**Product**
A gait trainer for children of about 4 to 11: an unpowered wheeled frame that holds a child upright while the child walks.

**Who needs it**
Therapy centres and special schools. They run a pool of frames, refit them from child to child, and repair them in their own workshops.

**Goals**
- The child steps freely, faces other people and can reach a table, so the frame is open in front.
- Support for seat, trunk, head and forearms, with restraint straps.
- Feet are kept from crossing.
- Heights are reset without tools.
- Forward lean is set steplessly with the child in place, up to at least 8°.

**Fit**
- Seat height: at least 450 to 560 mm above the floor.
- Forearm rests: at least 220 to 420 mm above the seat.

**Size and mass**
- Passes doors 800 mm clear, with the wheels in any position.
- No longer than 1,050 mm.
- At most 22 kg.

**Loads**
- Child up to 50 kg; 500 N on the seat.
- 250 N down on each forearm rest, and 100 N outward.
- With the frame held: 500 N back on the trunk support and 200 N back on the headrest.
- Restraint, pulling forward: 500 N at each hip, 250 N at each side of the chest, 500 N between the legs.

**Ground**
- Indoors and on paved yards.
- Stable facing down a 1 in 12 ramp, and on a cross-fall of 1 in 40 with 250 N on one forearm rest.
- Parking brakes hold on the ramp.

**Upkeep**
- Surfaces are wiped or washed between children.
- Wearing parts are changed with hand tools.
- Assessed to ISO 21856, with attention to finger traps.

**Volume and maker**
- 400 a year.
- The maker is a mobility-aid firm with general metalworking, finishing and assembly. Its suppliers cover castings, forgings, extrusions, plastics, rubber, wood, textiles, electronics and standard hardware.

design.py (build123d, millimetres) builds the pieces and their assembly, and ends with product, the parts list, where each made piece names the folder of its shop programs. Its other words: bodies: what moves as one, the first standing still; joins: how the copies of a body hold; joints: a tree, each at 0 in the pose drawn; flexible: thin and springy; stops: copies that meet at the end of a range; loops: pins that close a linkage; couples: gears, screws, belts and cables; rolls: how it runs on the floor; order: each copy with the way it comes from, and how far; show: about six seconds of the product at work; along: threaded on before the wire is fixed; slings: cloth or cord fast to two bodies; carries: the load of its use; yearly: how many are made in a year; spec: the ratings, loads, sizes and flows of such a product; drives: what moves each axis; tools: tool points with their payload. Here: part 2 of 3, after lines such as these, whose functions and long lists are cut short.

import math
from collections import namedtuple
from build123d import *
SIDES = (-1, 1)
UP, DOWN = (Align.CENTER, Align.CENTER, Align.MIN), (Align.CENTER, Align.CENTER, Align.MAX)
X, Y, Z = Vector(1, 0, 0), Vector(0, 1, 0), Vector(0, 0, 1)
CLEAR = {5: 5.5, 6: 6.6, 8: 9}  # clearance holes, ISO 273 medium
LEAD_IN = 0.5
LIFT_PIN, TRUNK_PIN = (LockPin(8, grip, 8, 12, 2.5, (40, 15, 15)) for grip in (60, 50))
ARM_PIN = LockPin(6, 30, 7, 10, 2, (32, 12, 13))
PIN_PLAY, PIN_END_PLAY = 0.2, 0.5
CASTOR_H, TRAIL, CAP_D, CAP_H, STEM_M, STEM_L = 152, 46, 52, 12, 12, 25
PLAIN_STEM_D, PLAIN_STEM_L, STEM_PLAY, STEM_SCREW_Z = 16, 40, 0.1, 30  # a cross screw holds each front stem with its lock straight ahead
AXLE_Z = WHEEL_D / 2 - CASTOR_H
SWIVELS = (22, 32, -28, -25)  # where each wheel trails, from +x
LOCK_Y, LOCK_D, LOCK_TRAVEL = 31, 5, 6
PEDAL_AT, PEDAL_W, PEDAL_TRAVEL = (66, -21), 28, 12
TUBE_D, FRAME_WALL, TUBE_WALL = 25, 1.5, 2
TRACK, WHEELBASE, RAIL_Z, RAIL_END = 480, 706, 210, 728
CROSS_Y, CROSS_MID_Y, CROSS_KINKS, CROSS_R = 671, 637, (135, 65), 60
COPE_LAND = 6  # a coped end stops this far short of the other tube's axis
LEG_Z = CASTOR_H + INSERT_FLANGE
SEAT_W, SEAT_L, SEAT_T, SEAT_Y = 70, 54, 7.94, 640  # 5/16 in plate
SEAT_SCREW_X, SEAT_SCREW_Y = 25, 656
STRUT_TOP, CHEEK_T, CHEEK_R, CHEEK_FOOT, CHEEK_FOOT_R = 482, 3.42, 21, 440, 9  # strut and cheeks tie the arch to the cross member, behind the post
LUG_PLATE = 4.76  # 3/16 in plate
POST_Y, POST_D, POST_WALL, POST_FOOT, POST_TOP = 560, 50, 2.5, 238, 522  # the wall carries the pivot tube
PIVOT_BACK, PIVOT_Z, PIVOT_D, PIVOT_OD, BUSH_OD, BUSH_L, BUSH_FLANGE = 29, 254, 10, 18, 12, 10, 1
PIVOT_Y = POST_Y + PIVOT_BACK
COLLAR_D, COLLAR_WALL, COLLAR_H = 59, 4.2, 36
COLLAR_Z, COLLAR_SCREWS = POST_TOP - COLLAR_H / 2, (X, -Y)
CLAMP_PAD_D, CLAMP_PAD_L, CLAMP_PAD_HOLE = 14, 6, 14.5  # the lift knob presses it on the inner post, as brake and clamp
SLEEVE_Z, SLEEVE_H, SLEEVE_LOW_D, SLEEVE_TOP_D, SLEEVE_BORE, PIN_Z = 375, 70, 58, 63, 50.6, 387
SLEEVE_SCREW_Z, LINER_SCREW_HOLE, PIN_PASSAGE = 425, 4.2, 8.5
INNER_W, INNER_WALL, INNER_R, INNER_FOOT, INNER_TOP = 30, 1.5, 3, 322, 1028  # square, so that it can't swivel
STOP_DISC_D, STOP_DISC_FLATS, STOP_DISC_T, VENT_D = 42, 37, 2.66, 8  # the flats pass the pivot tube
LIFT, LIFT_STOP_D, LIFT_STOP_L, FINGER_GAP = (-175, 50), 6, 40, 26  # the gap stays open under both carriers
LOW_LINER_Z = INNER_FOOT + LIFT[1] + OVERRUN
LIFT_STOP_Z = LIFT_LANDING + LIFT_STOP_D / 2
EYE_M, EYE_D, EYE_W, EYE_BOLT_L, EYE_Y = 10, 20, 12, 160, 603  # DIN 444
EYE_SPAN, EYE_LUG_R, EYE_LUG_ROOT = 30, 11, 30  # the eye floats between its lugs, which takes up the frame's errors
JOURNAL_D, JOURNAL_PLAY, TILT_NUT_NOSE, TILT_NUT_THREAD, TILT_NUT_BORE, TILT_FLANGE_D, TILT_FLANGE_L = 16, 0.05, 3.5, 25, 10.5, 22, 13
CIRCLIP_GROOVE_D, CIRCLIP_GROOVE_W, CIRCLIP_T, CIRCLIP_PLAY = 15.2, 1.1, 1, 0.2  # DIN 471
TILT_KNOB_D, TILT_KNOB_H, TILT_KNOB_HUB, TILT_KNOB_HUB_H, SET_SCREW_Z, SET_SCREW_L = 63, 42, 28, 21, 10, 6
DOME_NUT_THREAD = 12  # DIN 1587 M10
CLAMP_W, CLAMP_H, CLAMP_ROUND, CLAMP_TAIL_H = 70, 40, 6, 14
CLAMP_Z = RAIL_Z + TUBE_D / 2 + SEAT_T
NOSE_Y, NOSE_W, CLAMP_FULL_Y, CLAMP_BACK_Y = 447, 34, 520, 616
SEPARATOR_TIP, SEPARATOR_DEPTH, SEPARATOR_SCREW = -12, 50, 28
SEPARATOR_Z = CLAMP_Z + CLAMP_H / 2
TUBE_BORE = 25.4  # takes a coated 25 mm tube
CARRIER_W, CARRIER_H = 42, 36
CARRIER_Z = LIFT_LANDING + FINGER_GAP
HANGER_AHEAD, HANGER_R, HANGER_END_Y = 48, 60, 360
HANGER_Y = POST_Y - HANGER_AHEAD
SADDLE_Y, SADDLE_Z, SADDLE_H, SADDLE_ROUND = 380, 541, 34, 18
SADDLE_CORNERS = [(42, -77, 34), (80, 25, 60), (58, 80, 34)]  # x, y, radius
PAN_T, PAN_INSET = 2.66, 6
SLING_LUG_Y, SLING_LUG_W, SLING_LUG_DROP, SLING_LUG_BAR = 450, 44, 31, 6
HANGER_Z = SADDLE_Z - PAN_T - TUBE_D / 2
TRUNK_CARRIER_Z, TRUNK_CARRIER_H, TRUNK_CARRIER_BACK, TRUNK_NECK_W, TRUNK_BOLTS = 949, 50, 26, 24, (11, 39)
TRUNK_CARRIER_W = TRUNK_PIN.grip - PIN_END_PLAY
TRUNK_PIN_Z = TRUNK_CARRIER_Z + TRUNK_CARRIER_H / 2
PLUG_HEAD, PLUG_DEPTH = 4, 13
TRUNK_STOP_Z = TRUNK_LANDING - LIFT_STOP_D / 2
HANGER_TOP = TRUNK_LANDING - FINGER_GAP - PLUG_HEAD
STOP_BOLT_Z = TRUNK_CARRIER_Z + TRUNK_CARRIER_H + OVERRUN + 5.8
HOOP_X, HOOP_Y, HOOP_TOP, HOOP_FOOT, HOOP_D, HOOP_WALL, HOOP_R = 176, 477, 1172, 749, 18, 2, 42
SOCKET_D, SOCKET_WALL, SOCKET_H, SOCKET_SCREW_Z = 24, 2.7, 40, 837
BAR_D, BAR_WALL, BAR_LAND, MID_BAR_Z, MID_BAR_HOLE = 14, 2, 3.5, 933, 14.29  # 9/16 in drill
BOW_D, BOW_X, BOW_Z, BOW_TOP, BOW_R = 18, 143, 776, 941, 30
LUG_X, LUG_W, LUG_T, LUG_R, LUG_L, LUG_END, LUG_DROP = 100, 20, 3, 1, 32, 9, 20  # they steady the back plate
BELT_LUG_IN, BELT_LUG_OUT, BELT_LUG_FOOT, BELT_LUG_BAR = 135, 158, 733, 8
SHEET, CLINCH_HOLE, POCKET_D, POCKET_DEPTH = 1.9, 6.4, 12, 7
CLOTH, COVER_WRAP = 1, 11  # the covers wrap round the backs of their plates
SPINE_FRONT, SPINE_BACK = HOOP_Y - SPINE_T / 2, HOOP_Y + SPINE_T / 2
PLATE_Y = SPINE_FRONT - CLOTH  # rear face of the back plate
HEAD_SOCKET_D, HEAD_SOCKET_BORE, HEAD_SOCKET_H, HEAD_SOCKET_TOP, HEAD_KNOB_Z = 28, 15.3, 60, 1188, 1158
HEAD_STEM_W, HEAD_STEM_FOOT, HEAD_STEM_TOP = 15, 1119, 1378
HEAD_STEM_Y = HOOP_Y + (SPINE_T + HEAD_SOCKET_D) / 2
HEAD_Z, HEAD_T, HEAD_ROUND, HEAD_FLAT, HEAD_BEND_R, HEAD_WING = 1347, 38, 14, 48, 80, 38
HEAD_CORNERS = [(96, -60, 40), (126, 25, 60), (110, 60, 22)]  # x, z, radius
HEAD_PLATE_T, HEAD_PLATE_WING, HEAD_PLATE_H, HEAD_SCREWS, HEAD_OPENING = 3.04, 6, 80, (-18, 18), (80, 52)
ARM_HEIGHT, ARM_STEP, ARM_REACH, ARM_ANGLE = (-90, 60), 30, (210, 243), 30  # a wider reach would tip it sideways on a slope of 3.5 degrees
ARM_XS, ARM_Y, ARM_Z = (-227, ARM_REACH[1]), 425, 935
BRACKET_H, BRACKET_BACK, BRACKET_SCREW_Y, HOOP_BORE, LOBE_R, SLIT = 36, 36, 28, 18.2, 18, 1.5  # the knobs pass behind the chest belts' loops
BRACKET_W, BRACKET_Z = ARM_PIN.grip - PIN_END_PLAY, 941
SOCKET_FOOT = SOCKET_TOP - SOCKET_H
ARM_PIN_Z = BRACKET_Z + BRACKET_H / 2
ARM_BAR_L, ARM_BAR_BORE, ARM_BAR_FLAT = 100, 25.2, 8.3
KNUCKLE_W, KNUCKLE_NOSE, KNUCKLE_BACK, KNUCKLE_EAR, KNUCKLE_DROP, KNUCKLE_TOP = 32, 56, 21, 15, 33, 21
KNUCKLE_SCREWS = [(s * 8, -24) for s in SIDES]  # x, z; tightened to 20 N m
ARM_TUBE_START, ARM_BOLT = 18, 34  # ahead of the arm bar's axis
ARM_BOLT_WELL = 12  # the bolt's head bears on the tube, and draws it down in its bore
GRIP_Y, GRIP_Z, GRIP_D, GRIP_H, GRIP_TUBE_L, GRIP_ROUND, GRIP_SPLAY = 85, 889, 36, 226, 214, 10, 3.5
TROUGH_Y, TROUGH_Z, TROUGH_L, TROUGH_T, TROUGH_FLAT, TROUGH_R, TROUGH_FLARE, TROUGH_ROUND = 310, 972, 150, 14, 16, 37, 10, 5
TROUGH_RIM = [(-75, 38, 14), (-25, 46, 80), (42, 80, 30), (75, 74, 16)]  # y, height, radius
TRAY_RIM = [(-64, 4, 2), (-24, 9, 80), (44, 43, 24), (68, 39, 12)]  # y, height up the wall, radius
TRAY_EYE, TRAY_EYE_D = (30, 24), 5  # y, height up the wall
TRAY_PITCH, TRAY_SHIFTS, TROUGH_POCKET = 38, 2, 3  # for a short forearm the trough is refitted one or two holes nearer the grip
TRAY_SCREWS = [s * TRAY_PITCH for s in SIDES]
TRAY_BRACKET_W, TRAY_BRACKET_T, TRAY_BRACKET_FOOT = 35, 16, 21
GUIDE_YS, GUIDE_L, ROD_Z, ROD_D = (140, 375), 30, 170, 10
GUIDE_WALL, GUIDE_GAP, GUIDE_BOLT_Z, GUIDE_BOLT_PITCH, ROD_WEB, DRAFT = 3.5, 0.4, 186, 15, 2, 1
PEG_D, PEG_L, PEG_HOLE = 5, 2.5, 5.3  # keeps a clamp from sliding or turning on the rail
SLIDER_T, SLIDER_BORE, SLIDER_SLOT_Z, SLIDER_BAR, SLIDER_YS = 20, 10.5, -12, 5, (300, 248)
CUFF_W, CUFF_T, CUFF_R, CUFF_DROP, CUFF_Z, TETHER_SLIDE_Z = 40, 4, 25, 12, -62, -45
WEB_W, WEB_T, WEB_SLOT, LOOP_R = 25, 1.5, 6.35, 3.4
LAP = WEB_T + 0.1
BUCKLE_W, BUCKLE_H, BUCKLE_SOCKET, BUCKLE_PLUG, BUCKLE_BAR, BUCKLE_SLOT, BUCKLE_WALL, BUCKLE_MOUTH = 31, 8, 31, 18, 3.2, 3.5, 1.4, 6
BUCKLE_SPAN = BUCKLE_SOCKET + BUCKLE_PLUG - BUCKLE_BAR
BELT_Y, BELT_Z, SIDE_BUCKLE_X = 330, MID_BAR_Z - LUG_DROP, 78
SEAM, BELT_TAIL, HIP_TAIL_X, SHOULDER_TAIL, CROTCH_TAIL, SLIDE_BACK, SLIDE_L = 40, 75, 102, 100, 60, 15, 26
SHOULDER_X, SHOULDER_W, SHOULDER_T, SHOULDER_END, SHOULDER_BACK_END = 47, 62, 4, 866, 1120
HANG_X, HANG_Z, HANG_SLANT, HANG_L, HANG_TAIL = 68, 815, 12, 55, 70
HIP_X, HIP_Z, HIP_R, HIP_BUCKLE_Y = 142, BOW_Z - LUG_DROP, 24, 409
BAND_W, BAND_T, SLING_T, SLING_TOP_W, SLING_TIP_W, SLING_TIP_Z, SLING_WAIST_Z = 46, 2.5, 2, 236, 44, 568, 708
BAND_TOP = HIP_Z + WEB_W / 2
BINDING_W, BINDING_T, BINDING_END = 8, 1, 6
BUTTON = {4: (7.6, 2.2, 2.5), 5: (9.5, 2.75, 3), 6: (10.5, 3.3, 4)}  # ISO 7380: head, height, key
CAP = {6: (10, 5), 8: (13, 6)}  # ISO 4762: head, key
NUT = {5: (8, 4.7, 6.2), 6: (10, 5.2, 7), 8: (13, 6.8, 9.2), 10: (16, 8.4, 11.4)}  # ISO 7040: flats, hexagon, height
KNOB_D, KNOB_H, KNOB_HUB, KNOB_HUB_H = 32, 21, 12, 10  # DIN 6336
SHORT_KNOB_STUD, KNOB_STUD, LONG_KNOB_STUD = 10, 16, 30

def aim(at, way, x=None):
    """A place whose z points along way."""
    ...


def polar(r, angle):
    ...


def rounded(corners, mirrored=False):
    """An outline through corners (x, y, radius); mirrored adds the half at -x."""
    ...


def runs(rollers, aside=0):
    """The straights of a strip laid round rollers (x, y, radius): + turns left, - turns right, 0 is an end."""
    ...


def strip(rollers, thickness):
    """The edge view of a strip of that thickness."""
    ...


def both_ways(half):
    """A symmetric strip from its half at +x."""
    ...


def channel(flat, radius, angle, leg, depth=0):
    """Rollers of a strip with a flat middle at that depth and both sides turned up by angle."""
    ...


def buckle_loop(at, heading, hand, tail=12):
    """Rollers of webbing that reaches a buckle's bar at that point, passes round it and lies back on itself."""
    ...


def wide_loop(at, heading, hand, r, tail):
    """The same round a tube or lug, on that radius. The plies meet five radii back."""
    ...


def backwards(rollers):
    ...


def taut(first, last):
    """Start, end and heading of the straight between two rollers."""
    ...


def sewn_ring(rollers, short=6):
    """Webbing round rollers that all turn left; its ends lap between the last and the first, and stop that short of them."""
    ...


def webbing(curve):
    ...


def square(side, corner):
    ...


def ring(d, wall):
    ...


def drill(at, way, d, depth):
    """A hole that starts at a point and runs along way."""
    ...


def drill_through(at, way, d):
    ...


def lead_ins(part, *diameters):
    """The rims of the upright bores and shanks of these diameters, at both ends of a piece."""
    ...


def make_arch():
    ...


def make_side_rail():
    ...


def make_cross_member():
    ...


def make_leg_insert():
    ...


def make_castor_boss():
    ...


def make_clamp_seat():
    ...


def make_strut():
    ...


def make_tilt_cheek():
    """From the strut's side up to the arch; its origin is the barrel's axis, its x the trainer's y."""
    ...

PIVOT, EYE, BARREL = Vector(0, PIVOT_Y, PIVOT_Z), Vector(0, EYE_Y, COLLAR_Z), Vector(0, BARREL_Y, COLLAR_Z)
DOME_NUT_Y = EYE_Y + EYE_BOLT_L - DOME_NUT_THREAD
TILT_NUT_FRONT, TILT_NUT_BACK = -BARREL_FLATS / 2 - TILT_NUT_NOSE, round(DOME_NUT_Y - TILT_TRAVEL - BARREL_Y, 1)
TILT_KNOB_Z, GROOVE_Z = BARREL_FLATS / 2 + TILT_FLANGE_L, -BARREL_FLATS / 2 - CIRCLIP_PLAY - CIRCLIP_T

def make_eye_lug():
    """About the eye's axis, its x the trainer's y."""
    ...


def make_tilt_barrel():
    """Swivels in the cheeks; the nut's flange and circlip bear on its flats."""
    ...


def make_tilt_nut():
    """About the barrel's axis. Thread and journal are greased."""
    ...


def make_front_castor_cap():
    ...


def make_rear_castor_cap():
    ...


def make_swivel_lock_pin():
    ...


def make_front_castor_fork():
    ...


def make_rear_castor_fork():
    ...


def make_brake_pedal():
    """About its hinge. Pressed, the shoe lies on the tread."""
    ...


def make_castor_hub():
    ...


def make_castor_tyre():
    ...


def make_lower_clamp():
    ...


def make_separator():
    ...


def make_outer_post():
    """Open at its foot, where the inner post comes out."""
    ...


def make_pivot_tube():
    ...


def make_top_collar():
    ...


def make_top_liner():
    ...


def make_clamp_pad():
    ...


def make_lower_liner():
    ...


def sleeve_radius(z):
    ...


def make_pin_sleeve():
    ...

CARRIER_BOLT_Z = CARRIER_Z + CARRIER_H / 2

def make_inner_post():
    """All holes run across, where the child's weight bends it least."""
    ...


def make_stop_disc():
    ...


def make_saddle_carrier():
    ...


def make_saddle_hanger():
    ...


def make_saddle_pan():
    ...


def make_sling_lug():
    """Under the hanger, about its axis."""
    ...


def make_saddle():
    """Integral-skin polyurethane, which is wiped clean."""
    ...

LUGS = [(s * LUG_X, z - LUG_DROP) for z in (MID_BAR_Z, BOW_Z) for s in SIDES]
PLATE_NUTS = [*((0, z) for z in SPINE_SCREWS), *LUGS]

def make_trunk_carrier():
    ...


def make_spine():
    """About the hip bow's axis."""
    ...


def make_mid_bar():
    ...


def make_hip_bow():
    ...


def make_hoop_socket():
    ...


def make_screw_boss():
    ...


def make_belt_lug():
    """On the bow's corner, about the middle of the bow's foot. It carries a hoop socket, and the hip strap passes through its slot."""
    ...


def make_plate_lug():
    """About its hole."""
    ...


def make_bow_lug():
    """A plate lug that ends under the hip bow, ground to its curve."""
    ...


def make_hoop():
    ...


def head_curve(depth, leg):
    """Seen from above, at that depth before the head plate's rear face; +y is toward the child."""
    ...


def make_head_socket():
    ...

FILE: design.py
def head_body(grown=0):
    with BuildPart(mode=Mode.PRIVATE) as body:
        extrude(strip(head_curve(HEAD_T / 2, HEAD_BEND_R), HEAD_T + 2 * grown), HEAD_PLATE_H, both=True)
        with BuildSketch(Plane.XZ):
            add(rounded(HEAD_CORNERS, mirrored=True))
            if grown:
                offset(amount=grown)
        extrude(amount=4 * HEAD_T, both=True, mode=Mode.INTERSECT)
        fillet(sharp_edges(body.part), HEAD_ROUND + grown)
    return body.part


def make_head_pad():
    with BuildPart() as pad:
        add(head_body())
        extrude(strip(head_curve(0, HEAD_PLATE_WING + 0.5), 2 * HEAD_PLATE_T), HEAD_PLATE_H / 2 + 0.5, both=True, mode=Mode.SUBTRACT)  # the plate lies flush
        for z in HEAD_SCREWS:
            drill((0, HEAD_PLATE_T, z), Y, POCKET_D, POCKET_DEPTH + 1)
    return pad.part


def head_opening():
    return rounded([(HEAD_OPENING[0] / 2, s * HEAD_OPENING[1] / 2, 12) for s in SIDES], mirrored=True)


def make_head_cover():
    with BuildPart() as cover:
        add(head_body(CLOTH))
        add(head_body(), mode=Mode.SUBTRACT)
        extrude(Plane.XZ * head_opening(), CLOTH, mode=Mode.SUBTRACT)
    return cover.part


def sharp_edges(part):
    """The edges at which two faces meet at an angle."""
    faces_at = {}
    for face in part.faces():
        for edge in face.edges():
            faces_at.setdefault(edge, []).append(face)
    return [e for e, faces in faces_at.items() if len(faces) == 2 and faces[0].normal_at(e @ 0.5).dot(faces[1].normal_at(e @ 0.5)) < 0.99]


# ---------------------------------------------------------------- forearm supports

BRACKET_FOOT = BRACKET_Z - ARM_Z
BRACKET_SCREW_Z = BRACKET_FOOT + BRACKET_H / 2
BAR_AHEAD = ARM_Y - HOOP_Y


def arm_bracket_outline():
    """Seen from the side, about the hoop's axis at the arm bar's height."""
    top, front = BRACKET_FOOT + BRACKET_H, BAR_AHEAD - LOBE_R
    return rounded([(front, -LOBE_R, 12), (BAR_AHEAD + 20, -LOBE_R, 12), (-16, BRACKET_FOOT, 10), (BRACKET_BACK, BRACKET_FOOT, 6), (BRACKET_BACK, top, 6), (-16, top, 8), (BAR_AHEAD + 14, LOBE_R, 10), (front, LOBE_R, 12)])


def arm_bracket(side):
    """The pin carries the arm and keeps it from swinging; the knob, on that side, takes up the play."""
    with BuildPart(mode=Mode.PRIVATE) as bracket:
        extrude(Plane.YZ * arm_bracket_outline(), BRACKET_W / 2, both=True)
        drill_through((0, BAR_AHEAD, 0), X, ARM_BAR_BORE)
        chamfer(bracket.edges().filter_by(Plane.YZ), LEAD_IN)
        drill_through((0, 0, 0), Z, HOOP_BORE)
        drill_through((0, BAR_AHEAD, 0), Z, 6.2)
        drill_through((0, BRACKET_SCREW_Y, BRACKET_SCREW_Z), X, 6)  # M6 in the far jaw
        drill((0, BRACKET_SCREW_Y, BRACKET_SCREW_Z), X * side, CLEAR[6], BRACKET_W)
        drill_through((0, 0, BRACKET_SCREW_Z), X, ARM_PIN.d + PIN_PLAY)
        Box(SLIT, 2 * BRACKET_BACK, 4 * BRACKET_H, align=(Align.CENTER, Align.MIN, Align.CENTER), mode=Mode.SUBTRACT)
        with Locations((0, BAR_AHEAD, 0)):  # slit, so that the upright bolt clamps the bar
            Box(2 * BRACKET_W, 2 * LOBE_R, SLIT, align=(Align.CENTER, Align.MAX, Align.CENTER), mode=Mode.SUBTRACT)
    return bracket.part


def make_left_arm_bracket():
    return arm_bracket(-1)


def make_right_arm_bracket():
    return arm_bracket(1)


FLAT_ENDS = [reach - HOOP_X + s * 6 / 2 for reach, s in zip(ARM_REACH, SIDES)]


def make_arm_bar():
    """Along x from the hoop's axis. The knuckle's stop screw runs over the flat."""
    with BuildPart() as bar:
        with BuildSketch(Plane.YZ.offset(-BRACKET_W / 2)):
            Circle(TUBE_D / 2)
        extrude(amount=ARM_BAR_L)
        with Locations((FLAT_ENDS[0], ARM_BAR_FLAT, 0)):
            Box(FLAT_ENDS[1] - FLAT_ENDS[0], TUBE_D, TUBE_D, align=(Align.MIN, Align.MIN, Align.CENTER), mode=Mode.SUBTRACT)
        drill_through((0, 0, 0), Z, 6.2)
    return bar.part


def knuckle_outline():
    """Seen from the side, about the arm bar."""
    return rounded([(-KNUCKLE_NOSE, -LOBE_R, 2), (-KNUCKLE_EAR, -LOBE_R, 5), (-KNUCKLE_EAR, -KNUCKLE_DROP, 2), (KNUCKLE_EAR, -KNUCKLE_DROP, 2), (KNUCKLE_EAR, -14.5, 5),
                    (KNUCKLE_BACK, -8, 6), (KNUCKLE_BACK, KNUCKLE_TOP, 12), (-KNUCKLE_NOSE, KNUCKLE_TOP, 2)])


def make_arm_knuckle():
    with BuildPart() as knuckle:
        extrude(Plane.YZ * knuckle_outline(), KNUCKLE_W / 2, both=True)
        drill_through((0, 0, 0), X, ARM_BAR_BORE)
        chamfer(knuckle.edges().filter_by(Plane.YZ), LEAD_IN)
        drill((0, -ARM_TUBE_START, 0), -Y, TUBE_BORE, KNUCKLE_NOSE)
        drill_through((0, -ARM_BOLT, 0), Z, 6.2)
        drill((0, -ARM_BOLT, 0), Z, ARM_BOLT_WELL, KNUCKLE_TOP)
        drill((0, 0, 0), Y, 6, KNUCKLE_BACK)  # M6 stop screw
        for x, z in KNUCKLE_SCREWS:
            drill_through((x, 0, z), Y, 8)  # M8 in the front jaw
            drill((x, 0, z), Y, CLEAR[8], KNUCKLE_BACK)
        Box(2 * KNUCKLE_W, SLIT, KNUCKLE_DROP, align=DOWN, mode=Mode.SUBTRACT)
    return knuckle.part


ARM_TUBE_END = ARM_Y - ARM_TUBE_START - GRIP_Y
ARM_TUBE_HOLES = [(ARM_Y - ARM_BOLT - GRIP_Y, 6.2), *((TROUGH_Y + k * TRAY_PITCH - GRIP_Y, CLEAR[5]) for k in range(-1 - TRAY_SHIFTS, 2))]


def arm_tube(side):
    """Along y from the grip's axis, which leans out to that side."""
    with BuildPart(mode=Mode.PRIVATE) as tube:
        extrude(Plane(Y * COPE_LAND, z_dir=Y) * ring(TUBE_D, TUBE_WALL), ARM_TUBE_END - COPE_LAND)
        drill_through((0, 0, 0), Z.rotate(Axis.Y, side * GRIP_SPLAY), TUBE_D)  # coped to the grip tube
        for y, d in ARM_TUBE_HOLES:
            drill_through((0, y, 0), Z, d)
    return tube.part


def make_left_arm_tube():
    return arm_tube(1)


def make_right_arm_tube():
    return arm_tube(-1)


def make_grip_tube():
    with BuildPart() as tube:
        extrude(ring(TUBE_D, TUBE_WALL), GRIP_TUBE_L)
    return tube.part


def grip_room():
    """The grip tube, and the flared notch at the back that passes the arm tube."""
    with BuildPart(mode=Mode.PRIVATE) as room:
        Cylinder(TUBE_D / 2, GRIP_TUBE_L, align=UP)
        for y, flare in ((0, 1), (GRIP_D, 70)):
            with BuildSketch(Plane.XZ.offset(-y)):
                SlotCenterPoint((0, 0), (0, ARM_Z - GRIP_Z), TUBE_D + flare)
        loft()
    return room.part


def make_grip():
    with BuildPart() as grip:
        Cylinder(GRIP_D / 2, GRIP_H, align=UP)
        fillet(grip.edges().sort_by(Axis.Z)[-1], GRIP_ROUND)
        add(grip_room(), mode=Mode.SUBTRACT)
    return grip.part


TRAY_BRACKET_TOP = TROUGH_Z - SHEET - ARM_Z


def tray_bracket_outline():
    return rounded([(TRAY_BRACKET_W / 2, -TRAY_BRACKET_FOOT, 12), (TRAY_BRACKET_W / 2, TRAY_BRACKET_TOP, 2)], mirrored=True)


def make_tray_bracket():
    with BuildPart() as bracket:
        extrude(tray_bracket_outline(), TRAY_BRACKET_T / 2, both=True)
        Hole(TUBE_BORE / 2)
        chamfer(bracket.edges().filter_by(Plane.XY), LEAD_IN)
        drill_through((0, 0, 0), Y, CLEAR[5])
    return bracket.part


TRAY_WALL = max(height for _, height, _ in TRAY_RIM)
TRAY_CURVE = channel(TROUGH_FLAT, TROUGH_R + SHEET / 2, 90 - TROUGH_FLARE, TRAY_WALL, -SHEET / 2)


def tray_wall():
    """A side wall, from the end of the bend up to the rim."""
    with BuildSketch(mode=Mode.PRIVATE) as wall:
        add(rounded([*TRAY_RIM[::-1], (TRAY_RIM[0][0], 0, 0), (TRAY_RIM[-1][0], 0, 0)]))
        with Locations(TRAY_EYE):
            Circle(TRAY_EYE_D / 2, mode=Mode.SUBTRACT)
    return wall.sketch


def make_tray():
    """The trough's shell, which backs the foam up to its rim; z points forward."""
    front, back = -TRAY_RIM[0][0], -TRAY_RIM[-1][0]
    root, tip = runs(TRAY_CURVE)[-1]
    with BuildPart() as tray:
        extrude(Plane.XY.offset(back) * strip(channel(TROUGH_FLAT, TROUGH_R + SHEET / 2, 90 - TROUGH_FLARE, 1, -SHEET / 2), SHEET), front - back)
        extrude(Plane(root, x_dir=-Z, z_dir=(tip - root).cross(Z)) * tray_wall(), SHEET / 2, both=True)
        mirror(about=Plane.YZ)
        for z in TRAY_SCREWS:
            drill_through((0, 0, z), Y, CLINCH_HOLE)
    return tray.part


def trough_section(depth, thickness):
    return strip(channel(TROUGH_FLAT, TROUGH_R - depth, 90 - TROUGH_FLARE, 70, depth), thickness)


def make_trough():
    """Integral-skin polyurethane, which is wiped clean."""
    with BuildPart() as trough:
        extrude(Plane.XZ * trough_section(TROUGH_T / 2, TROUGH_T), TROUGH_L, both=True)
        side_view = rounded([(TROUGH_L / 2, -10, 0), (-TROUGH_L / 2, -10, 0), *TROUGH_RIM])
        extrude(Plane.YZ * side_view, TROUGH_L, both=True, mode=Mode.INTERSECT)
        fillet(sharp_edges(trough.part), TROUGH_ROUND)
        for y in TRAY_SCREWS:
            drill((0, y, 0), Z, POCKET_D, TROUGH_POCKET)
    return trough.part


# ---------------------------------------------------------------- ankle guides

ROD_L = GUIDE_YS[1] - GUIDE_YS[0] - ROD_WEB - 0.4
GUIDE_SEATS = [(0, TUBE_D), (ROD_Z - RAIL_Z, ROD_D)]
SLIDER_BAR_Z, TETHER_R = SLIDER_SLOT_Z - (WEB_SLOT + SLIDER_BAR) / 2, (SLIDER_BAR + WEB_T) / 2
CUFF_OUT = CUFF_R + CUFF_T + 0.1
WOUND_R = CUFF_OUT + (CUFF_T + WEB_T) / 2
TETHER_Y = LAP - SLIDER_T / 2 - TETHER_R
CUFF_Y = TETHER_Y + WOUND_R + LAP


def coil(*sides):
    """Rollers of a strip that is wound clockwise, half a turn from each of these sides of the cuff to the next."""
    return [(CUFF_Y + (a + b) / 2, CUFF_Z - CUFF_DROP * (b < a), -abs(b - a) / 2) for a, b in zip(sides, sides[1:])]


CUFF_CURVE = [(CUFF_Y + CUFF_R, CUFF_Z, 0), *coil(CUFF_R, -CUFF_R, CUFF_OUT, -CUFF_OUT), (CUFF_Y - CUFF_OUT, CUFF_Z, 0)]
# Sewn to the cuff and stowed round it. Unwound it reaches 300 mm; the slide that is sewn to its other end shortens it to about half
TETHER_CURVE = [(CUFF_Y + 2, CUFF_Z - CUFF_DROP - WOUND_R, 0), *coil(WOUND_R, -WOUND_R, WOUND_R + LAP, -WOUND_R - LAP), (TETHER_Y + 6, SLIDER_BAR_Z - 13, -6),
                *((-s * SLIDER_T / 2, SLIDER_BAR_Z, TETHER_R) for s in SIDES), (TETHER_Y - LAP, TETHER_SLIDE_Z - SLIDE_L / 2, 0)]


def guide_clamp_body():
    """The half's outside, with drafted ends; z is across the split."""
    with BuildPart(mode=Mode.PRIVATE) as body:
        with BuildSketch(Plane.YZ) as section:
            for y, d in GUIDE_SEATS:
                with Locations((y, 0)):
                    Circle(d / 2 + GUIDE_WALL)
            Rectangle(RAIL_Z - ROD_Z, GUIDE_GAP + 2 * GUIDE_WALL, align=(Align.MAX, Align.CENTER))
            fillet(section.vertices().filter_by(lambda v: abs(v.Y) > GUIDE_WALL), 1.5)
        extrude(amount=GUIDE_L, both=True)
        with BuildSketch(Plane.XY.offset(GUIDE_GAP / 2)):
            Rectangle(GUIDE_L, 6 * TUBE_D)
        extrude(amount=TUBE_D, taper=DRAFT, mode=Mode.INTERSECT)
    return body.part


def make_guide_clamp():
    """Two of them grip the rail and the guide rod."""
    with BuildPart() as half:
        add(guide_clamp_body())
        drill_through((0, 0, 0), X, TUBE_D)
        with Locations((0, 0, TUBE_D / 2 - PEG_L)):
            Cone(PEG_D / 2 - 0.1, PEG_D / 2, PEG_L + 1, align=UP)
        for s in SIDES:  # the rod ends at a web in the middle
            drill((s * ROD_WEB / 2, ROD_Z - RAIL_Z, 0), X * s, ROD_D, GUIDE_L)
        with Locations(*((s * GUIDE_BOLT_PITCH / 2, GUIDE_BOLT_Z - RAIL_Z) for s in SIDES)):
            Hole(CLEAR[5] / 2)
    return half.part


def make_guide_rod():
    with BuildPart() as rod:
        Cylinder(ROD_D / 2, ROD_L)
    return rod.part


def slider_outline():
    return rounded([(WEB_W / 2 + 7, SLIDER_BAR_Z - SLIDER_BAR / 2, 5), (WEB_W / 2 + 7, SLIDER_SLOT_Z + 5, 6), (8, 11, 8)], mirrored=True)


def make_ankle_slider():
    with BuildPart() as slider:
        extrude(slider_outline(), SLIDER_T)
        Hole(SLIDER_BORE / 2)
        chamfer(slider.edges().filter_by(Plane.XY), LEAD_IN)
        with BuildSketch():
            with Locations((0, SLIDER_SLOT_Z)):
                SlotCenterToCenter(WEB_W, WEB_SLOT)
        extrude(amount=SLIDER_T, mode=Mode.SUBTRACT)
    return slider.part


def make_ankle_tether():
    return webbing(TETHER_CURVE)


def make_ankle_cuff():
    # 300 long, padded, and closed by hook and loop where it laps
    with BuildPart() as cuff:
        extrude(strip(CUFF_CURVE, CUFF_T), CUFF_W / 2, both=True)
    return cuff.part


# ---------------------------------------------------------------- harness; each strap lies in the trainer's own plan or side view

# A tail locks under the two bars of its plug, and is drawn round the outer one only
BUCKLE_Y, BAR_LOOP_R, BOW_LOOP_R, LUG_LOOP_R = BELT_Y - LOOP_R, (BAR_D + WEB_T) / 2, (BOW_D + WEB_T) / 2, (LUG_PLATE + WEB_T) / 2
BELT_START, BELT_END, BELT_HEADING = taut((BOW_X, HOOP_Y, -BOW_LOOP_R), (SIDE_BUCKLE_X + BUCKLE_SPAN / 2, BUCKLE_Y, LOOP_R))
BELT_CURVE = [*backwards(wide_loop(BELT_START, BELT_HEADING + 180, 1, BOW_LOOP_R, SEAM)), *buckle_loop(BELT_END, BELT_HEADING, 1, BELT_TAIL)]
LINK_CURVE = sewn_ring([(SIDE_BUCKLE_X - BUCKLE_SPAN / 2, BUCKLE_Y, LOOP_R), (BUCKLE_SPAN / 2, BUCKLE_Y, LOOP_R)])
HIP_STRAP_CURVE = sewn_ring([(BELT_LUG_OUT, HOOP_Y, LUG_LOOP_R), (BELT_LUG_OUT - BELT_LUG_BAR, HOOP_Y, LUG_LOOP_R), (HIP_X + LOOP_R, HIP_BUCKLE_Y + BUCKLE_SPAN / 2, LOOP_R)])
HIP_BELT_Y = BELT_Y + WEB_T
HIP_CORNER = (HIP_X - HIP_R, HIP_BELT_Y + HIP_R)
HIP_HALF = [(*HIP_CORNER, HIP_R), *buckle_loop((HIP_X, HIP_BUCKLE_Y - BUCKLE_SPAN / 2), 90, -1)[:-1], (*HIP_CORNER, -HIP_R - LAP), (HIP_TAIL_X, HIP_BELT_Y - LAP, 0)]
HIP_BELT_CURVE = both_ways(HIP_HALF)
BAND_R = HIP_R - (WEB_T + BAND_T) / 2
BAND_CURVE = both_ways([(*HIP_CORNER, BAND_R), (HIP_X - HIP_R + BAND_R, HIP_BUCKLE_Y + 10, 0)])
TAB_CURVE = [(-HANG_L, 0, 0), *buckle_loop((0, 0), 0, 1, 25)]
HANG_CURVE = [(-HANG_L, 0, 0), (0, LOOP_R, LOOP_R), (-8, 2 * LOOP_R + 2.5, -2.5), (HANG_TAIL, 2 * LOOP_R + 5, 0)]
SHOULDER_FRONT, SHOULDER_LOOP = BELT_Y + (WEB_T + SHOULDER_T) / 2, (HOOP_D + SHOULDER_T) / 2
SHOULDER_CURVE = [(SHOULDER_FRONT, SHOULDER_END, 0), (SHOULDER_FRONT + 300, BELT_Z + 50, -300), (HOOP_Y - 52, HOOP_TOP + SHOULDER_LOOP - 55, -55), (HOOP_Y, HOOP_TOP, -SHOULDER_LOOP),
                  (HOOP_Y + SHOULDER_LOOP, SHOULDER_BACK_END, 0)]
BACK_LOOP_R = (HOOP_D - WEB_T) / 2
BACK_LOOP_Y, BACK_LOOP_Z = HOOP_Y + BACK_LOOP_R, MID_BAR_Z + BACK_LOOP_R - BAR_LOOP_R
BACK_CURVE = [(BACK_LOOP_Y, SHOULDER_BACK_END + SEAM, 0), *wide_loop((BACK_LOOP_Y, BACK_LOOP_Z), -90, -1, BACK_LOOP_R, SHOULDER_TAIL)]
SADDLE_NOSE = SADDLE_Y + SADDLE_CORNERS[0][1]
SLING_Y, SLING_NOSE = HIP_BELT_Y + WEB_T / 2 + BAND_T + SLING_T / 2, SADDLE_NOSE - WEB_T - SLING_T / 2
SLING_CURVE = [(SLING_Y, BAND_TOP, 0), (SLING_Y - 12, BAND_TOP - BAND_W - 2, -12), (SLING_NOSE + 12, SLING_TIP_Z - 2, 12), (SLING_NOSE, SADDLE_Z - 5, 0)]
SLING_OUTLINE = [(SLING_TIP_W / 2, SADDLE_Z - 10, 0), (SLING_TIP_W / 2, SLING_TIP_Z, 12), (SLING_TOP_W / 2, SLING_WAIST_Z, 20), (SLING_TOP_W / 2, BAND_TOP + 10, 0)]
CROTCH_R, CROTCH_BEND = (math.hypot(LUG_PLATE, SLING_LUG_BAR) + WEB_T) / 2, (HANGER_END_Y - PLUG_HEAD + 2, HANGER_Z - TUBE_D / 2 + 2, 2 + WEB_T / 2)
_, CROTCH_END, CROTCH_HEADING = taut(CROTCH_BEND, (SLING_LUG_Y, HANGER_Z - SLING_LUG_DROP + SLING_LUG_BAR / 2, -CROTCH_R))
CROTCH_CURVE = [(SADDLE_NOSE - WEB_T / 2, SLING_TIP_Z - 2, 0), (SADDLE_NOSE + 4, SADDLE_Z - 5, 4 + WEB_T / 2), CROTCH_BEND, *wide_loop(CROTCH_END, CROTCH_HEADING, -1, CROTCH_R, CROTCH_TAIL)]


def on_sling(x, z):
    """A point on the front of the sling's panel."""
    a, b = runs(SLING_CURVE, -SLING_T / 2)[1]
    return Vector(x, a.X + (b.X - a.X) * (z - a.Y) / (b.Y - a.Y), z)


SLING_EDGES = [[on_sling(s * x, z) for x, z, _ in SLING_OUTLINE[1:3]] for s in SIDES]


def make_chest_belt():
    """Its sewn loop goes round the bow's upright."""
    return webbing(BELT_CURVE)


def make_chest_link():
    """Sewn across a shoulder strap, from the middle buckle to a side one."""
    return webbing(LINK_CURVE)


def make_hip_strap():
    return webbing(HIP_STRAP_CURVE)


def make_hip_belt():
    return webbing(HIP_BELT_CURVE)


def make_waistband():
    with BuildPart() as band:
        extrude(strip(BAND_CURVE, BAND_T), BAND_W / 2, both=True)
    return band.part


def make_sling_strap():
    return webbing(HANG_CURVE)


def make_sling_tab():
    return webbing(TAB_CURVE)


def make_shoulder_strap():
    with BuildPart() as strap:
        extrude(strip(SHOULDER_CURVE, SHOULDER_T), SHOULDER_W / 2, both=True)
    return strap.part


def make_back_strap():
    """Draws a shoulder strap down to the mid bar."""
    return webbing(BACK_CURVE)


def make_sling():
    with BuildPart() as sling:
        extrude(strip(SLING_CURVE, SLING_T), SLING_TOP_W, both=True)
        extrude(Plane((0, 0, 0), x_dir=-Z, z_dir=X) * rounded(SLING_OUTLINE, mirrored=True), POST_Y, both=True, mode=Mode.INTERSECT)
    return sling.part


def make_sling_binding():
    low, high = SLING_EDGES[0]
    with BuildPart() as tape:
        Box((high - low).length - 2 * BINDING_END, BINDING_W, BINDING_T, align=UP)
    return tape.part


def make_crotch_strap():
    """Draws the sling's tip under the saddle when the trunk support is set lower."""
    return webbing(CROTCH_CURVE)


# ---------------------------------------------------------------- standard parts

def make_buckle_socket():
    pocket = BUCKLE_SOCKET - 1.6 * BUCKLE_BAR - BUCKLE_SLOT
    with BuildPart() as socket:
        with BuildSketch():
            RectangleRounded(BUCKLE_SOCKET, BUCKLE_W, 2, align=(Align.MAX, Align.CENTER))
            with Locations(*((-BUCKLE_MOUTH - 7, s * 19) for s in SIDES)):
                Ellipse(7, 8, mode=Mode.SUBTRACT)  # finger bays
        extrude(amount=BUCKLE_H / 2, both=True)
        extrude(Plane.XZ * buckle_taper(-16, -BUCKLE_SOCKET), BUCKLE_W, both=True, mode=Mode.INTERSECT)
        with Locations((-pocket / 2, 0)):
            Box(pocket, BUCKLE_W - 5, BUCKLE_H - 2 * BUCKLE_WALL - 1, mode=Mode.SUBTRACT)
        with Locations((-BUCKLE_MOUTH - 7, 0)):
            Box(14, 2 * BUCKLE_W, BUCKLE_H - 2 * BUCKLE_WALL - 1, mode=Mode.SUBTRACT)
        with Locations((BUCKLE_BAR + BUCKLE_SLOT / 2 - BUCKLE_SOCKET, 0)):
            Box(BUCKLE_SLOT, WEB_W + 1, 2 * BUCKLE_H, mode=Mode.SUBTRACT)
    return socket.part


def buckle_taper(full, end):
    return rounded([(0, -BUCKLE_H / 2, 0), (full, -BUCKLE_H / 2, 0), (end, -1.6, 0), (end, 1.6, 0), (full, BUCKLE_H / 2, 0), (0, BUCKLE_H / 2, 0)])


def make_buckle_plug():
    prong = [(1, 10), (1, 12.8), (-BUCKLE_MOUTH - 0.1, 12.8), (-BUCKLE_MOUTH - 0.1, 15.5), (-14, 14.5), (-21, 7), (-21, 5), (-13, 10)]
    with BuildPart() as plug:
        extrude(Plane.XZ * buckle_taper(4, BUCKLE_PLUG), BUCKLE_W / 2, both=True)
        for s in SIDES:
            extrude(rounded([(x, s * y, 0) for x, y in prong]), BUCKLE_H / 2 - BUCKLE_WALL - 0.6, both=True)
        with Locations(*((BUCKLE_PLUG - BUCKLE_SLOT / 2 - BUCKLE_BAR - k * (BUCKLE_BAR + BUCKLE_SLOT), 0) for k in (0, 1))):
            Box(BUCKLE_SLOT, WEB_W + 1, 2 * BUCKLE_H, mode=Mode.SUBTRACT)
    return plug.part


def make_strap_adjuster():
    with BuildPart() as slide:
        with BuildSketch(Plane.XY.offset(-WEB_T / 2)):
            RectangleRounded(SLIDE_L, BUCKLE_W, 3)
        extrude(amount=WEB_T + LAP + 3)
        Box(20, WEB_W + 1, 4 * BUCKLE_H, mode=Mode.SUBTRACT)
        with Locations((0, 0, -WEB_T / 2)):
            Box(30, WEB_W + 1, WEB_T + LAP, align=UP, mode=Mode.SUBTRACT)
            Box(4, BUCKLE_W, 2.5, align=DOWN)
    return slide.part


def button_screw(m, length):
    head, height, key = BUTTON[m]
    with BuildPart(mode=Mode.PRIVATE) as screw:
        with BuildSketch(Plane.XZ):
            with BuildLine():
                Polyline((0.4 * m, height), (0, height), (0, -length), (m / 2 - 0.6, -length), (m / 2, 0.6 - length), (m / 2, 0), (head / 2, 0), (head / 2, 0.5))
                RadiusArc((head / 2, 0.5), (0.4 * m, height), -m)
            make_face()
        revolve(axis=Axis.Z)
        key_socket(key, height, 0.6 * height)
    return screw.part


def key_socket(flats, top, depth):
    with BuildSketch(Plane.XY.offset(top), mode=Mode.PRIVATE) as socket:
        RegularPolygon(flats / 2, 6, major_radius=False)
    extrude(socket.sketch, -depth, mode=Mode.SUBTRACT)


def cap_screw(m, length):
    head, key = CAP[m]
    with BuildPart(mode=Mode.PRIVATE) as screw:
        Cylinder(head / 2, m, align=UP)
        Cylinder(m / 2, length, align=DOWN)
        chamfer(lead_ins(screw, head, m), 0.6)
        key_socket(key, m, 0.55 * m)
    return screw.part


def set_screw(m, length):
    with BuildPart(mode=Mode.PRIVATE) as screw:
        Cylinder(m / 2, length, align=DOWN)
        chamfer(screw.edges().sort_by(Axis.Z)[0], 0.6)
        key_socket(m / 2, 0, 2.3)
    return screw.part


def shoulder_screw(length):
    with BuildPart(mode=Mode.PRIVATE) as screw:
        Cylinder(PIVOT_D / 2, length, align=UP)
        with Locations((0, 0, length)):
            Cylinder(16 / 2, 7, align=UP)
        Cylinder(8 / 2, 13, align=DOWN)
        chamfer(lead_ins(screw, 16, 8), 0.6)
        key_socket(5, length + 7, 4.2)
    return screw.part


def make_eye_bolt():
    with BuildPart() as bolt:
        Cylinder(EYE_M / 2, EYE_BOLT_L, align=UP)
        chamfer(bolt.edges().sort_by(Axis.Z)[-1], 1)
        Cylinder(EYE_D / 2, EYE_W, rotation=(0, 90, 0))
        drill_through((0, 0, 0), X, PIVOT_D + 0.06)
    return bolt.part


def make_dome_nut():
    flats = NUT[EYE_M][0]
    with BuildPart() as nut:
        with BuildSketch():
            RegularPolygon(flats / 2, 6, major_radius=False)
        extrude(amount=8)
        Cylinder(15.2 / 2, 20, align=UP)
        fillet(nut.edges().sort_by(Axis.Z)[-1], 7.3)
        drill((0, 0, 0), Z, EYE_M, DOME_NUT_THREAD)
    return nut.part


def make_circlip():
    inner, lug, back, gap, wide = CIRCLIP_GROOVE_D / 2, 3.7, 2.2, 3.3, 3.4
    with BuildPart() as clip:
        with BuildSketch():
            with Locations((0, 0.2 * back)):
                Circle(inner + 0.8 * back)
            Rectangle(gap + 2 * wide, inner + lug, align=(Align.CENTER, Align.MAX))
            Circle(inner + lug, mode=Mode.INTERSECT)
            Circle(inner, mode=Mode.SUBTRACT)
            Rectangle(gap, 2 * inner, align=(Align.CENTER, Align.MAX), mode=Mode.SUBTRACT)
            with Locations(*((s * (gap + wide) / 2, -9) for s in SIDES)):
                Circle(1.7 / 2, mode=Mode.SUBTRACT)  # for the pliers
        extrude(amount=CIRCLIP_T)
    return clip.part


def lock_nut(m):
    flats, hexagon, height = NUT[m]
    with BuildPart(mode=Mode.PRIVATE) as nut:
        with BuildSketch():
            RegularPolygon(flats / 2, 6, major_radius=False)
        extrude(amount=hexagon)
        Cylinder(0.47 * flats, height, align=UP)
        fillet(nut.edges().sort_by(Axis.Z)[-1], 0.7)
        Hole(m / 2)
    return nut.part


def washer(bore, d, thickness):
    with BuildPart(mode=Mode.PRIVATE) as disc:
        extrude(ring(d, (d - bore) / 2), thickness)
    return disc.part


def make_clinch_nut():
    with BuildPart() as nut:
        Cylinder(8.7 / 2, 2, align=UP)
        Cylinder(CLINCH_HOLE / 2, 0.9, align=DOWN)
        Hole(5 / 2)
    return nut.part


def make_pivot_bush():
    with BuildPart() as bush:
        Cylinder(PIVOT_OD / 2, BUSH_FLANGE, align=UP)
        Cylinder(BUSH_OD / 2, BUSH_L - BUSH_FLANGE, align=DOWN)
        Hole(PIVOT_D / 2 + 0.03)
    return bush.part

def spring_pin(d, length):
    with BuildPart(mode=Mode.PRIVATE) as pin:
        extrude(ring(d, 0.2 * d), length / 2, both=True)
    return pin.part


def make_post_plug():
    bore = INNER_W - 2 * INNER_WALL
    with BuildPart() as plug:
        extrude(square(INNER_W, INNER_R), PLUG_HEAD)
        fillet(plug.edges().group_by(Axis.Z)[-1], 2)
        extrude(square(bore - 2, INNER_R), -PLUG_DEPTH)
        for z in (3, 6, 9, 12):
            extrude(Plane.XY.offset(-z) * square(bore + 0.08, INNER_R), 1 / 2, both=True)  # ribs, pressed back by the bore
        extrude(square(bore - 5, INNER_R), -PLUG_DEPTH, mode=Mode.SUBTRACT)
    return plug.part


def tube_plug(d, wall):
    with BuildPart(mode=Mode.PRIVATE) as plug:
        Cylinder(d / 2, PLUG_HEAD, align=UP)
        fillet(plug.edges().sort_by(Axis.Z)[-1], 2)
        Cylinder(d / 2 - wall - 1, PLUG_DEPTH, align=DOWN)
        with Locations(*((0, 0, -z) for z in (3, 6, 9, 12))):
            Cylinder(d / 2 - wall + 0.04, 1)  # ribs, pressed back by the bore
        drill((0, 0, 0), -Z, d - 2 * wall - 5, PLUG_DEPTH)
    return plug.part


def star_knob(stud):
    with BuildPart(mode=Mode.PRIVATE) as knob:
        with BuildSketch(Plane.XY.offset(KNOB_HUB_H)) as star:
            Circle(KNOB_D / 2)
            with PolarLocations(18, 7):
                Circle(4.8, mode=Mode.SUBTRACT)
            fillet(star.vertices(), 2)
        extrude(amount=KNOB_H - KNOB_HUB_H)
        fillet(knob.edges().group_by(Axis.Z)[-1], 1.5)
        Cylinder(KNOB_HUB / 2, KNOB_HUB_H, align=UP)
        Cylinder(6 / 2, stud, align=DOWN)
        chamfer(knob.edges().sort_by(Axis.Z)[0], 0.6)
    return knob.part


def make_thumb_screw():
    with BuildPart() as screw:
        with BuildSketch():
            Circle(10)
            with PolarLocations(10, 24):
                Circle(0.6, mode=Mode.SUBTRACT)
        extrude(amount=4)
        Cylinder(5 / 2, 16, align=DOWN)
    return screw.part


def make_tilt_knob():
    with BuildPart() as knob:
        with BuildSketch(Plane.XY.offset(TILT_KNOB_HUB_H)) as star:
            Circle(TILT_KNOB_D / 2)
            with PolarLocations(35.5, 7):
                Circle(9.5, mode=Mode.SUBTRACT)
            fillet(star.vertices(), 4)
        extrude(amount=TILT_KNOB_H - TILT_KNOB_HUB_H)
        fillet(knob.edges().group_by(Axis.Z)[-1], 3)
        Cylinder(TILT_KNOB_HUB / 2, TILT_KNOB_HUB_H, align=UP)
        Hole(JOURNAL_D / 2)
        drill((0, 0, SET_SCREW_Z), X, 5, TILT_KNOB_HUB)  # M5
    return knob.part


def lock_pin(size):
    with BuildPart(mode=Mode.PRIVATE) as pin:
        Cylinder(size.d / 2, size.grip + size.tip, align=DOWN)
        chamfer(pin.edges().sort_by(Axis.Z)[0], 0.15 * size.d)
        Cylinder(size.shoulder / 2, size.seat, align=UP)
        Cylinder(size.d / 2, size.seat + size.handle[2] + 3.5, align=UP)  # ends in the button
        with Locations((0, 0, size.seat + size.handle[2] / 2)):
            Cylinder(size.d / 2 + 1, 3)  # the handle is moulded round this collar
    return pin.part


def lock_pin_handle(size):
    length, width, height = size.handle
    with BuildPart(mode=Mode.PRIVATE) as handle:
        with BuildSketch(Plane.XY.offset(size.seat)):
            SlotOverall(length, width)
        extrude(amount=height)
        fillet(handle.edges().filter_by(Plane.XY), 1.5)
        add(lock_pin(size), mode=Mode.SUBTRACT)
    return handle.part


# ---------------------------------------------------------------- places

FRONT_VIEW, SIDE_VIEW = Plane.XZ.location, Plane.YZ.location  # stand a flat drawing up
CASTORS = [Pos(s * TRACK / 2, y, CASTOR_H) for y in (0, WHEELBASE) for s in SIDES]
FORKS = [castor * Rot(Z=angle) for castor, angle in zip(CASTORS, SWIVELS)]
WHEELS = [fork * aim((TRAIL, 0, AXLE_Z), Y, X) for fork in FORKS]
PEDALS = [fork * Pos(PEDAL_AT[0], 0, PEDAL_AT[1]) for fork in FORKS[2:]]
GUIDES = [aim((s * TRACK / 2, y, RAIL_Z), X * s * way, Y * s * way) for s in SIDES for y in GUIDE_YS for way in SIDES]  # inner half, outer half
GUIDE_BOLTS = [half * Pos(s * GUIDE_BOLT_PITCH / 2, GUIDE_BOLT_Z - RAIL_Z, GUIDE_GAP / 2 + GUIDE_WALL) for half in GUIDES for s in SIDES]
TRAY_SPOTS = [(x, TROUGH_Y + y) for x in ARM_XS for y in TRAY_SCREWS]
GRIPS = [Pos(x, GRIP_Y, ARM_Z) * Rot(Y=s * GRIP_SPLAY) * Pos(0, 0, GRIP_Z - ARM_Z) for x, s in zip(ARM_XS, SIDES)]
TILT_AXIS = aim(BARREL, Y, X)
SHOULDER_ENDS = [PIVOT + X * CLAMP_W / 2, EYE + X * EYE_SPAN / 2]
LIFT_PIN_AT = aim((sleeve_radius(PIN_Z + LIFT_PIN.shoulder / 2), POST_Y, PIN_Z), X, Y)
TRUNK_PIN_AT = aim((TRUNK_CARRIER_W / 2, POST_Y, TRUNK_PIN_Z), X, Y)
ARM_PINS_AT = [aim((s * (HOOP_X + BRACKET_W / 2), HOOP_Y, ARM_PIN_Z), X * s, Z) for s in SIDES]
SCREW_BOSSES = [aim((s * (HOOP_X + SOCKET_D / 2), HOOP_Y, SOCKET_SCREW_Z), X * s) for s in SIDES]
SLIDERS = [Pos(s * TRACK / 2, y, ROD_Z) for s, y in zip(SIDES, SLIDER_YS)]
HEADREST = Pos(0, HEAD_STEM_Y - HEAD_STEM_W / 2 - CLOTH, HEAD_Z) * Rot(Z=180)
HALVES = [Rot(Y=180), Location()]  # a strap for +x, turned over for -x
CROSS_BOLTS = [(POST_Y, CARRIER_BOLT_Z), (HANGER_Y, CARRIER_BOLT_Z), *((HOOP_Y, TRUNK_CARRIER_Z + z) for z in TRUNK_BOLTS)]
UPRIGHT_BOLTS = [*((s * HOOP_X, ARM_Y) for s in SIDES), *((x, ARM_Y - ARM_BOLT) for x in ARM_XS)]
HANGS = [Pos(s * HANG_X, BELT_Y, HANG_Z) * Rot(Y=90 - s * HANG_SLANT) * Rot(X=180) for s in SIDES]  # x down the strap, y forward
BUCKLE_MIDDLE = Pos((BUCKLE_SOCKET - BUCKLE_PLUG) / 2, 0, 0)
BUCKLES = [place * BUCKLE_MIDDLE for place in (
    aim((0, BUCKLE_Y, BELT_Z), -Y, X),
    *(hang * aim((0, LOOP_R, 0), Y, -X) for hang in HANGS),
    *(aim((s * (HIP_X + LOOP_R), HIP_BUCKLE_Y, HIP_Z), X * s, -Y) for s in SIDES),
    *(aim((s * SIDE_BUCKLE_X, BUCKLE_Y, BELT_Z), -Y, X * s) for s in SIDES))]
ADJUSTERS = [
    *(aim((s * SHOULDER_X, BACK_LOOP_Y, BACK_LOOP_Z + 5 * BACK_LOOP_R + SLIDE_BACK), -Y, Z) for s in SIDES),
    *(slider * aim((0, TETHER_Y, TETHER_SLIDE_Z), -Y, Z) for slider in SLIDERS),
    SIDE_VIEW * aim(CROTCH_END - polar(5 * CROTCH_R + SLIDE_BACK, CROTCH_HEADING), polar(1, CROTCH_HEADING - 90), polar(1, CROTCH_HEADING)),
]
SLING_FRONT = X.cross(SLING_EDGES[1][1] - SLING_EDGES[1][0])
BINDINGS = [aim((low + high) / 2, SLING_FRONT, high - low) * Pos(0, s * BINDING_W / 2) for s, (low, high) in zip(SIDES, SLING_EDGES)]
CLINCH_NUTS = [*(aim((x, PLATE_Y - SHEET, z), -Y) for x, z in PLATE_NUTS), *(HEADREST * aim((0, HEAD_PLATE_T, z), Y) for z in HEAD_SCREWS), *(Pos(x, y, TROUGH_Z) for x, y in TRAY_SPOTS)]


def at(places, piece):
    return [place * piece for place in places]


if __name__ == "__main__":
    assembly = Compound(children=[
        Pos(0, 0, LEG_Z) * make_arch(),  # Arch-1
        *at([Pos(s * TRACK / 2, 0, RAIL_Z) for s in SIDES], make_side_rail()),  # Side rail
        Pos(0, CROSS_Y, RAIL_Z) * make_cross_member(),  # Cross member-1
        *at(CASTORS[:2], make_leg_insert()),  # Leg insert
        *at(CASTORS[2:], make_castor_boss()),  # Castor boss
        Pos(0, SEAT_Y, CLAMP_Z - SEAT_T) * make_clamp_seat(),  # Clamp seat-1
        Pos(0, CROSS_MID_Y, CLAMP_Z) * make_strut(),  # Strut-1
        *at([Pos(BARREL + X * x) * SIDE_VIEW for x in (-TUBE_D / 2 - CHEEK_T, TUBE_D / 2)], make_tilt_cheek()),  # Tilt cheek
        *at([*(aim((s * TRACK / 2, RAIL_END, RAIL_Z), Y) for s in SIDES), Pos(0, CROSS_MID_Y, STRUT_TOP)], tube_plug(TUBE_D, FRAME_WALL)),  # Rail plug

        *at([castor * aim((0, TUBE_D / 2, STEM_SCREW_Z), Y) for castor in CASTORS[:2]], button_screw(6, 16)),  # Stem screw
        *at(CASTORS[:2], make_front_castor_cap()),  # Front castor cap
        *at(FORKS[:2], make_front_castor_fork()),  # Front castor fork
        *at([castor * Pos(0, LOCK_Y) for castor in CASTORS[:2]], make_swivel_lock_pin()),  # Swivel lock pin
        *at(WHEELS[:2], make_castor_hub()),  # Front castor hub
        *at(WHEELS[:2], make_castor_tyre()),  # Front castor tyre
        *at(CASTORS[2:], make_rear_castor_cap()),  # Rear castor cap
        *at(FORKS[2:], make_rear_castor_fork()),  # Rear castor fork
        *at(PEDALS, make_brake_pedal()),  # Brake pedal
        *at(WHEELS[2:], make_castor_hub()),  # Rear castor hub
        *at(WHEELS[2:], make_castor_tyre()),  # Rear castor tyre

        Pos(0, POST_Y, CLAMP_Z) * make_lower_clamp(),  # Lower clamp-1
        *at([Pos(s * SEAT_SCREW_X, SEAT_SCREW_Y, CLAMP_Z + CLAMP_TAIL_H) for s in SIDES], cap_screw(8, 25)),  # Seat screw
        aim((0, NOSE_Y + SEPARATOR_DEPTH, SEPARATOR_Z), -Y, Z) * make_separator(),  # Separator-1
        aim((0, NOSE_Y + SEPARATOR_SCREW, CLAMP_Z), -Z) * button_screw(6, 40),  # Separator screw-1
        *at([aim((0, SEPARATOR_TIP, SEPARATOR_Z), -Y), *(grip * Rot(X=180) for grip in GRIPS), Pos(0, HANGER_Y, HANGER_TOP), aim((0, HANGER_END_Y, HANGER_Z), -Y)], tube_plug(TUBE_D, TUBE_WALL)),  # Tube plug
        aim(SHOULDER_ENDS[0], -X) * shoulder_screw(CLAMP_W),  # Pivot screw-1
        aim(SHOULDER_ENDS[1], -X) * shoulder_screw(EYE_SPAN),  # Eye screw-1
        *at([aim(end, X) for end in SHOULDER_ENDS], washer(8.4, 16, 1.6)),  # Pivot washer
        *at([aim(end + X * 1.6, X) for end in SHOULDER_ENDS], lock_nut(8)),  # Pivot nut

        aim(BARREL, X, -Z) * make_tilt_barrel(),  # Tilt barrel-1
        TILT_AXIS * make_tilt_nut(),  # Tilt nut-1
        TILT_AXIS * Pos(0, 0, GROOVE_Z) * make_circlip(),  # Circlip-1
        TILT_AXIS * Pos(0, 0, TILT_KNOB_Z) * make_tilt_knob(),  # Tilt knob-1
        TILT_AXIS * aim(((JOURNAL_D - JOURNAL_PLAY) / 2 + SET_SCREW_L, 0, TILT_KNOB_Z + SET_SCREW_Z), X) * set_screw(5, SET_SCREW_L),  # Set screw-1
        aim(EYE, Y, X) * make_eye_bolt(),  # Eye bolt-1
        TILT_AXIS * aim((0, 0, TILT_NUT_FRONT), -Z) * lock_nut(EYE_M),  # Stop nut-1
        aim((0, DOME_NUT_Y, COLLAR_Z), Y) * make_dome_nut(),  # Dome nut-1

        Pos(0, POST_Y, POST_FOOT) * make_outer_post(),  # Outer post-1
        aim((0, PIVOT_Y, PIVOT_Z), X) * make_pivot_tube(),  # Pivot tube-1
        *at([aim((s * POST_D / 2, PIVOT_Y, PIVOT_Z), X * s) for s in SIDES], make_pivot_bush()),  # Pivot bush
        Pos(0, POST_Y, POST_TOP) * make_top_collar(),  # Top collar-1
        *at([Pos(EYE + X * x) * SIDE_VIEW for x in (-EYE_SPAN / 2, EYE_SPAN / 2 - LUG_PLATE)], make_eye_lug()),  # Eye lug
        Pos(0, POST_Y, POST_TOP) * make_top_liner(),  # Top liner-1
        Pos(0, POST_Y, LOW_LINER_Z) * make_lower_liner(),  # Lower liner-1
        Pos(0, POST_Y, SLEEVE_Z) * make_pin_sleeve(),  # Pin sleeve-1
        *at([*(aim(Vector(0, POST_Y, COLLAR_Z) + way * COLLAR_D / 2, way) for way in COLLAR_SCREWS), aim((0, POST_Y + sleeve_radius(SLEEVE_SCREW_Z + 4), SLEEVE_SCREW_Z), Y)], button_screw(4, 12)),  # Liner screw
        aim((-INNER_W / 2, POST_Y, COLLAR_Z), -X) * make_clamp_pad(),  # Clamp pad-1
        aim((-INNER_W / 2 - CLAMP_PAD_L - LONG_KNOB_STUD, POST_Y, COLLAR_Z), -X) * star_knob(LONG_KNOB_STUD),  # Lift knob-1
        LIFT_PIN_AT * lock_pin(LIFT_PIN),  # Lift pin-1
        LIFT_PIN_AT * lock_pin_handle(LIFT_PIN),  # Lift pin handle-1

        Pos(0, POST_Y, INNER_FOOT) * make_inner_post(),  # Inner post-1
        Pos(0, POST_Y, INNER_FOOT - STOP_DISC_T) * make_stop_disc(),  # Stop disc-1
        Pos(0, POST_Y, INNER_TOP) * make_post_plug(),  # Post plug-1
        aim((0, POST_Y, LIFT_STOP_Z), X) * spring_pin(LIFT_STOP_D, LIFT_STOP_L),  # Lift stop-1
        aim((0, POST_Y, TRUNK_STOP_Z), X) * spring_pin(LIFT_STOP_D, LIFT_STOP_L),  # Trunk stop-1
        Pos(0, POST_Y, CARRIER_Z) * make_saddle_carrier(),  # Saddle carrier-1
        Pos(0, HANGER_Y, HANGER_Z) * make_saddle_hanger(),  # Saddle hanger-1
        Pos(0, SADDLE_Y, SADDLE_Z - PAN_T) * make_saddle_pan(),  # Saddle pan-1
        Pos(0, SLING_LUG_Y + LUG_PLATE / 2, HANGER_Z) * FRONT_VIEW * make_sling_lug(),  # Sling lug-1
        Pos(0, SADDLE_Y, SADDLE_Z) * make_saddle(),  # Saddle-1
        *at([aim((-CARRIER_W / 2, y, z), -X) for y, z in CROSS_BOLTS], button_screw(6, 50)),  # Carrier bolt
        *at([aim((x, y, ARM_Z + LOBE_R), Z) for x, y in UPRIGHT_BOLTS[:2]], button_screw(6, 45)),  # Bar bolt
        *at([aim((x, y, ARM_Z + TUBE_D / 2), Z) for x, y in UPRIGHT_BOLTS[2:]], button_screw(6, 40)),  # Tube bolt
        aim((-INNER_W / 2, POST_Y, STOP_BOLT_Z), -X) * button_screw(6, 40),  # Stop bolt-1
        *at([*(aim((CARRIER_W / 2, y, z), X) for y, z in CROSS_BOLTS), *(aim((x, y, ARM_Z - LOBE_R), -Z) for x, y in UPRIGHT_BOLTS), aim((INNER_W / 2, POST_Y, STOP_BOLT_Z), X, Z)], lock_nut(6)),  # Lock nut

        Pos(0, POST_Y, TRUNK_CARRIER_Z) * make_trunk_carrier(),  # Trunk carrier-1
        TRUNK_PIN_AT * lock_pin(TRUNK_PIN),  # Trunk pin-1
        TRUNK_PIN_AT * lock_pin_handle(TRUNK_PIN),  # Trunk pin handle-1
        Pos(0, HOOP_Y, BOW_Z) * make_spine(),  # Spine-1
        Pos(0, HOOP_Y, MID_BAR_Z) * make_mid_bar(),  # Mid bar-1
        Pos(0, HOOP_Y, BOW_Z) * FRONT_VIEW * make_hip_bow(),  # Hip bow-1
        *at([Pos(s * BOW_X, HOOP_Y, BOW_TOP) for s in SIDES], tube_plug(BOW_D, BAR_WALL)),  # Bow plug
        *at([aim((0, HOOP_Y + s * LUG_PLATE / 2, BOW_Z), Y * -s, X * s) for s in SIDES], make_belt_lug()),  # Belt lug
        *at([aim((s * HOOP_X, HOOP_Y, SOCKET_FOOT), Z, X * s) for s in SIDES], make_hoop_socket()),  # Hoop socket
        *at(SCREW_BOSSES, make_screw_boss()),  # Screw boss
        *at([Pos(x, SPINE_FRONT + LUG_T / 2, z) for x, z in LUGS[:2]], make_plate_lug()),  # Plate lug
        *at([Pos(x, SPINE_FRONT + LUG_T / 2, z) for x, z in LUGS[2:]], make_bow_lug()),  # Bow lug
        Pos(0, HEAD_STEM_Y, HEAD_SOCKET_TOP) * make_head_socket(),  # Head socket-1
        Pos(0, HOOP_Y, HOOP_TOP) * FRONT_VIEW * make_hoop(),  # Hoop-1
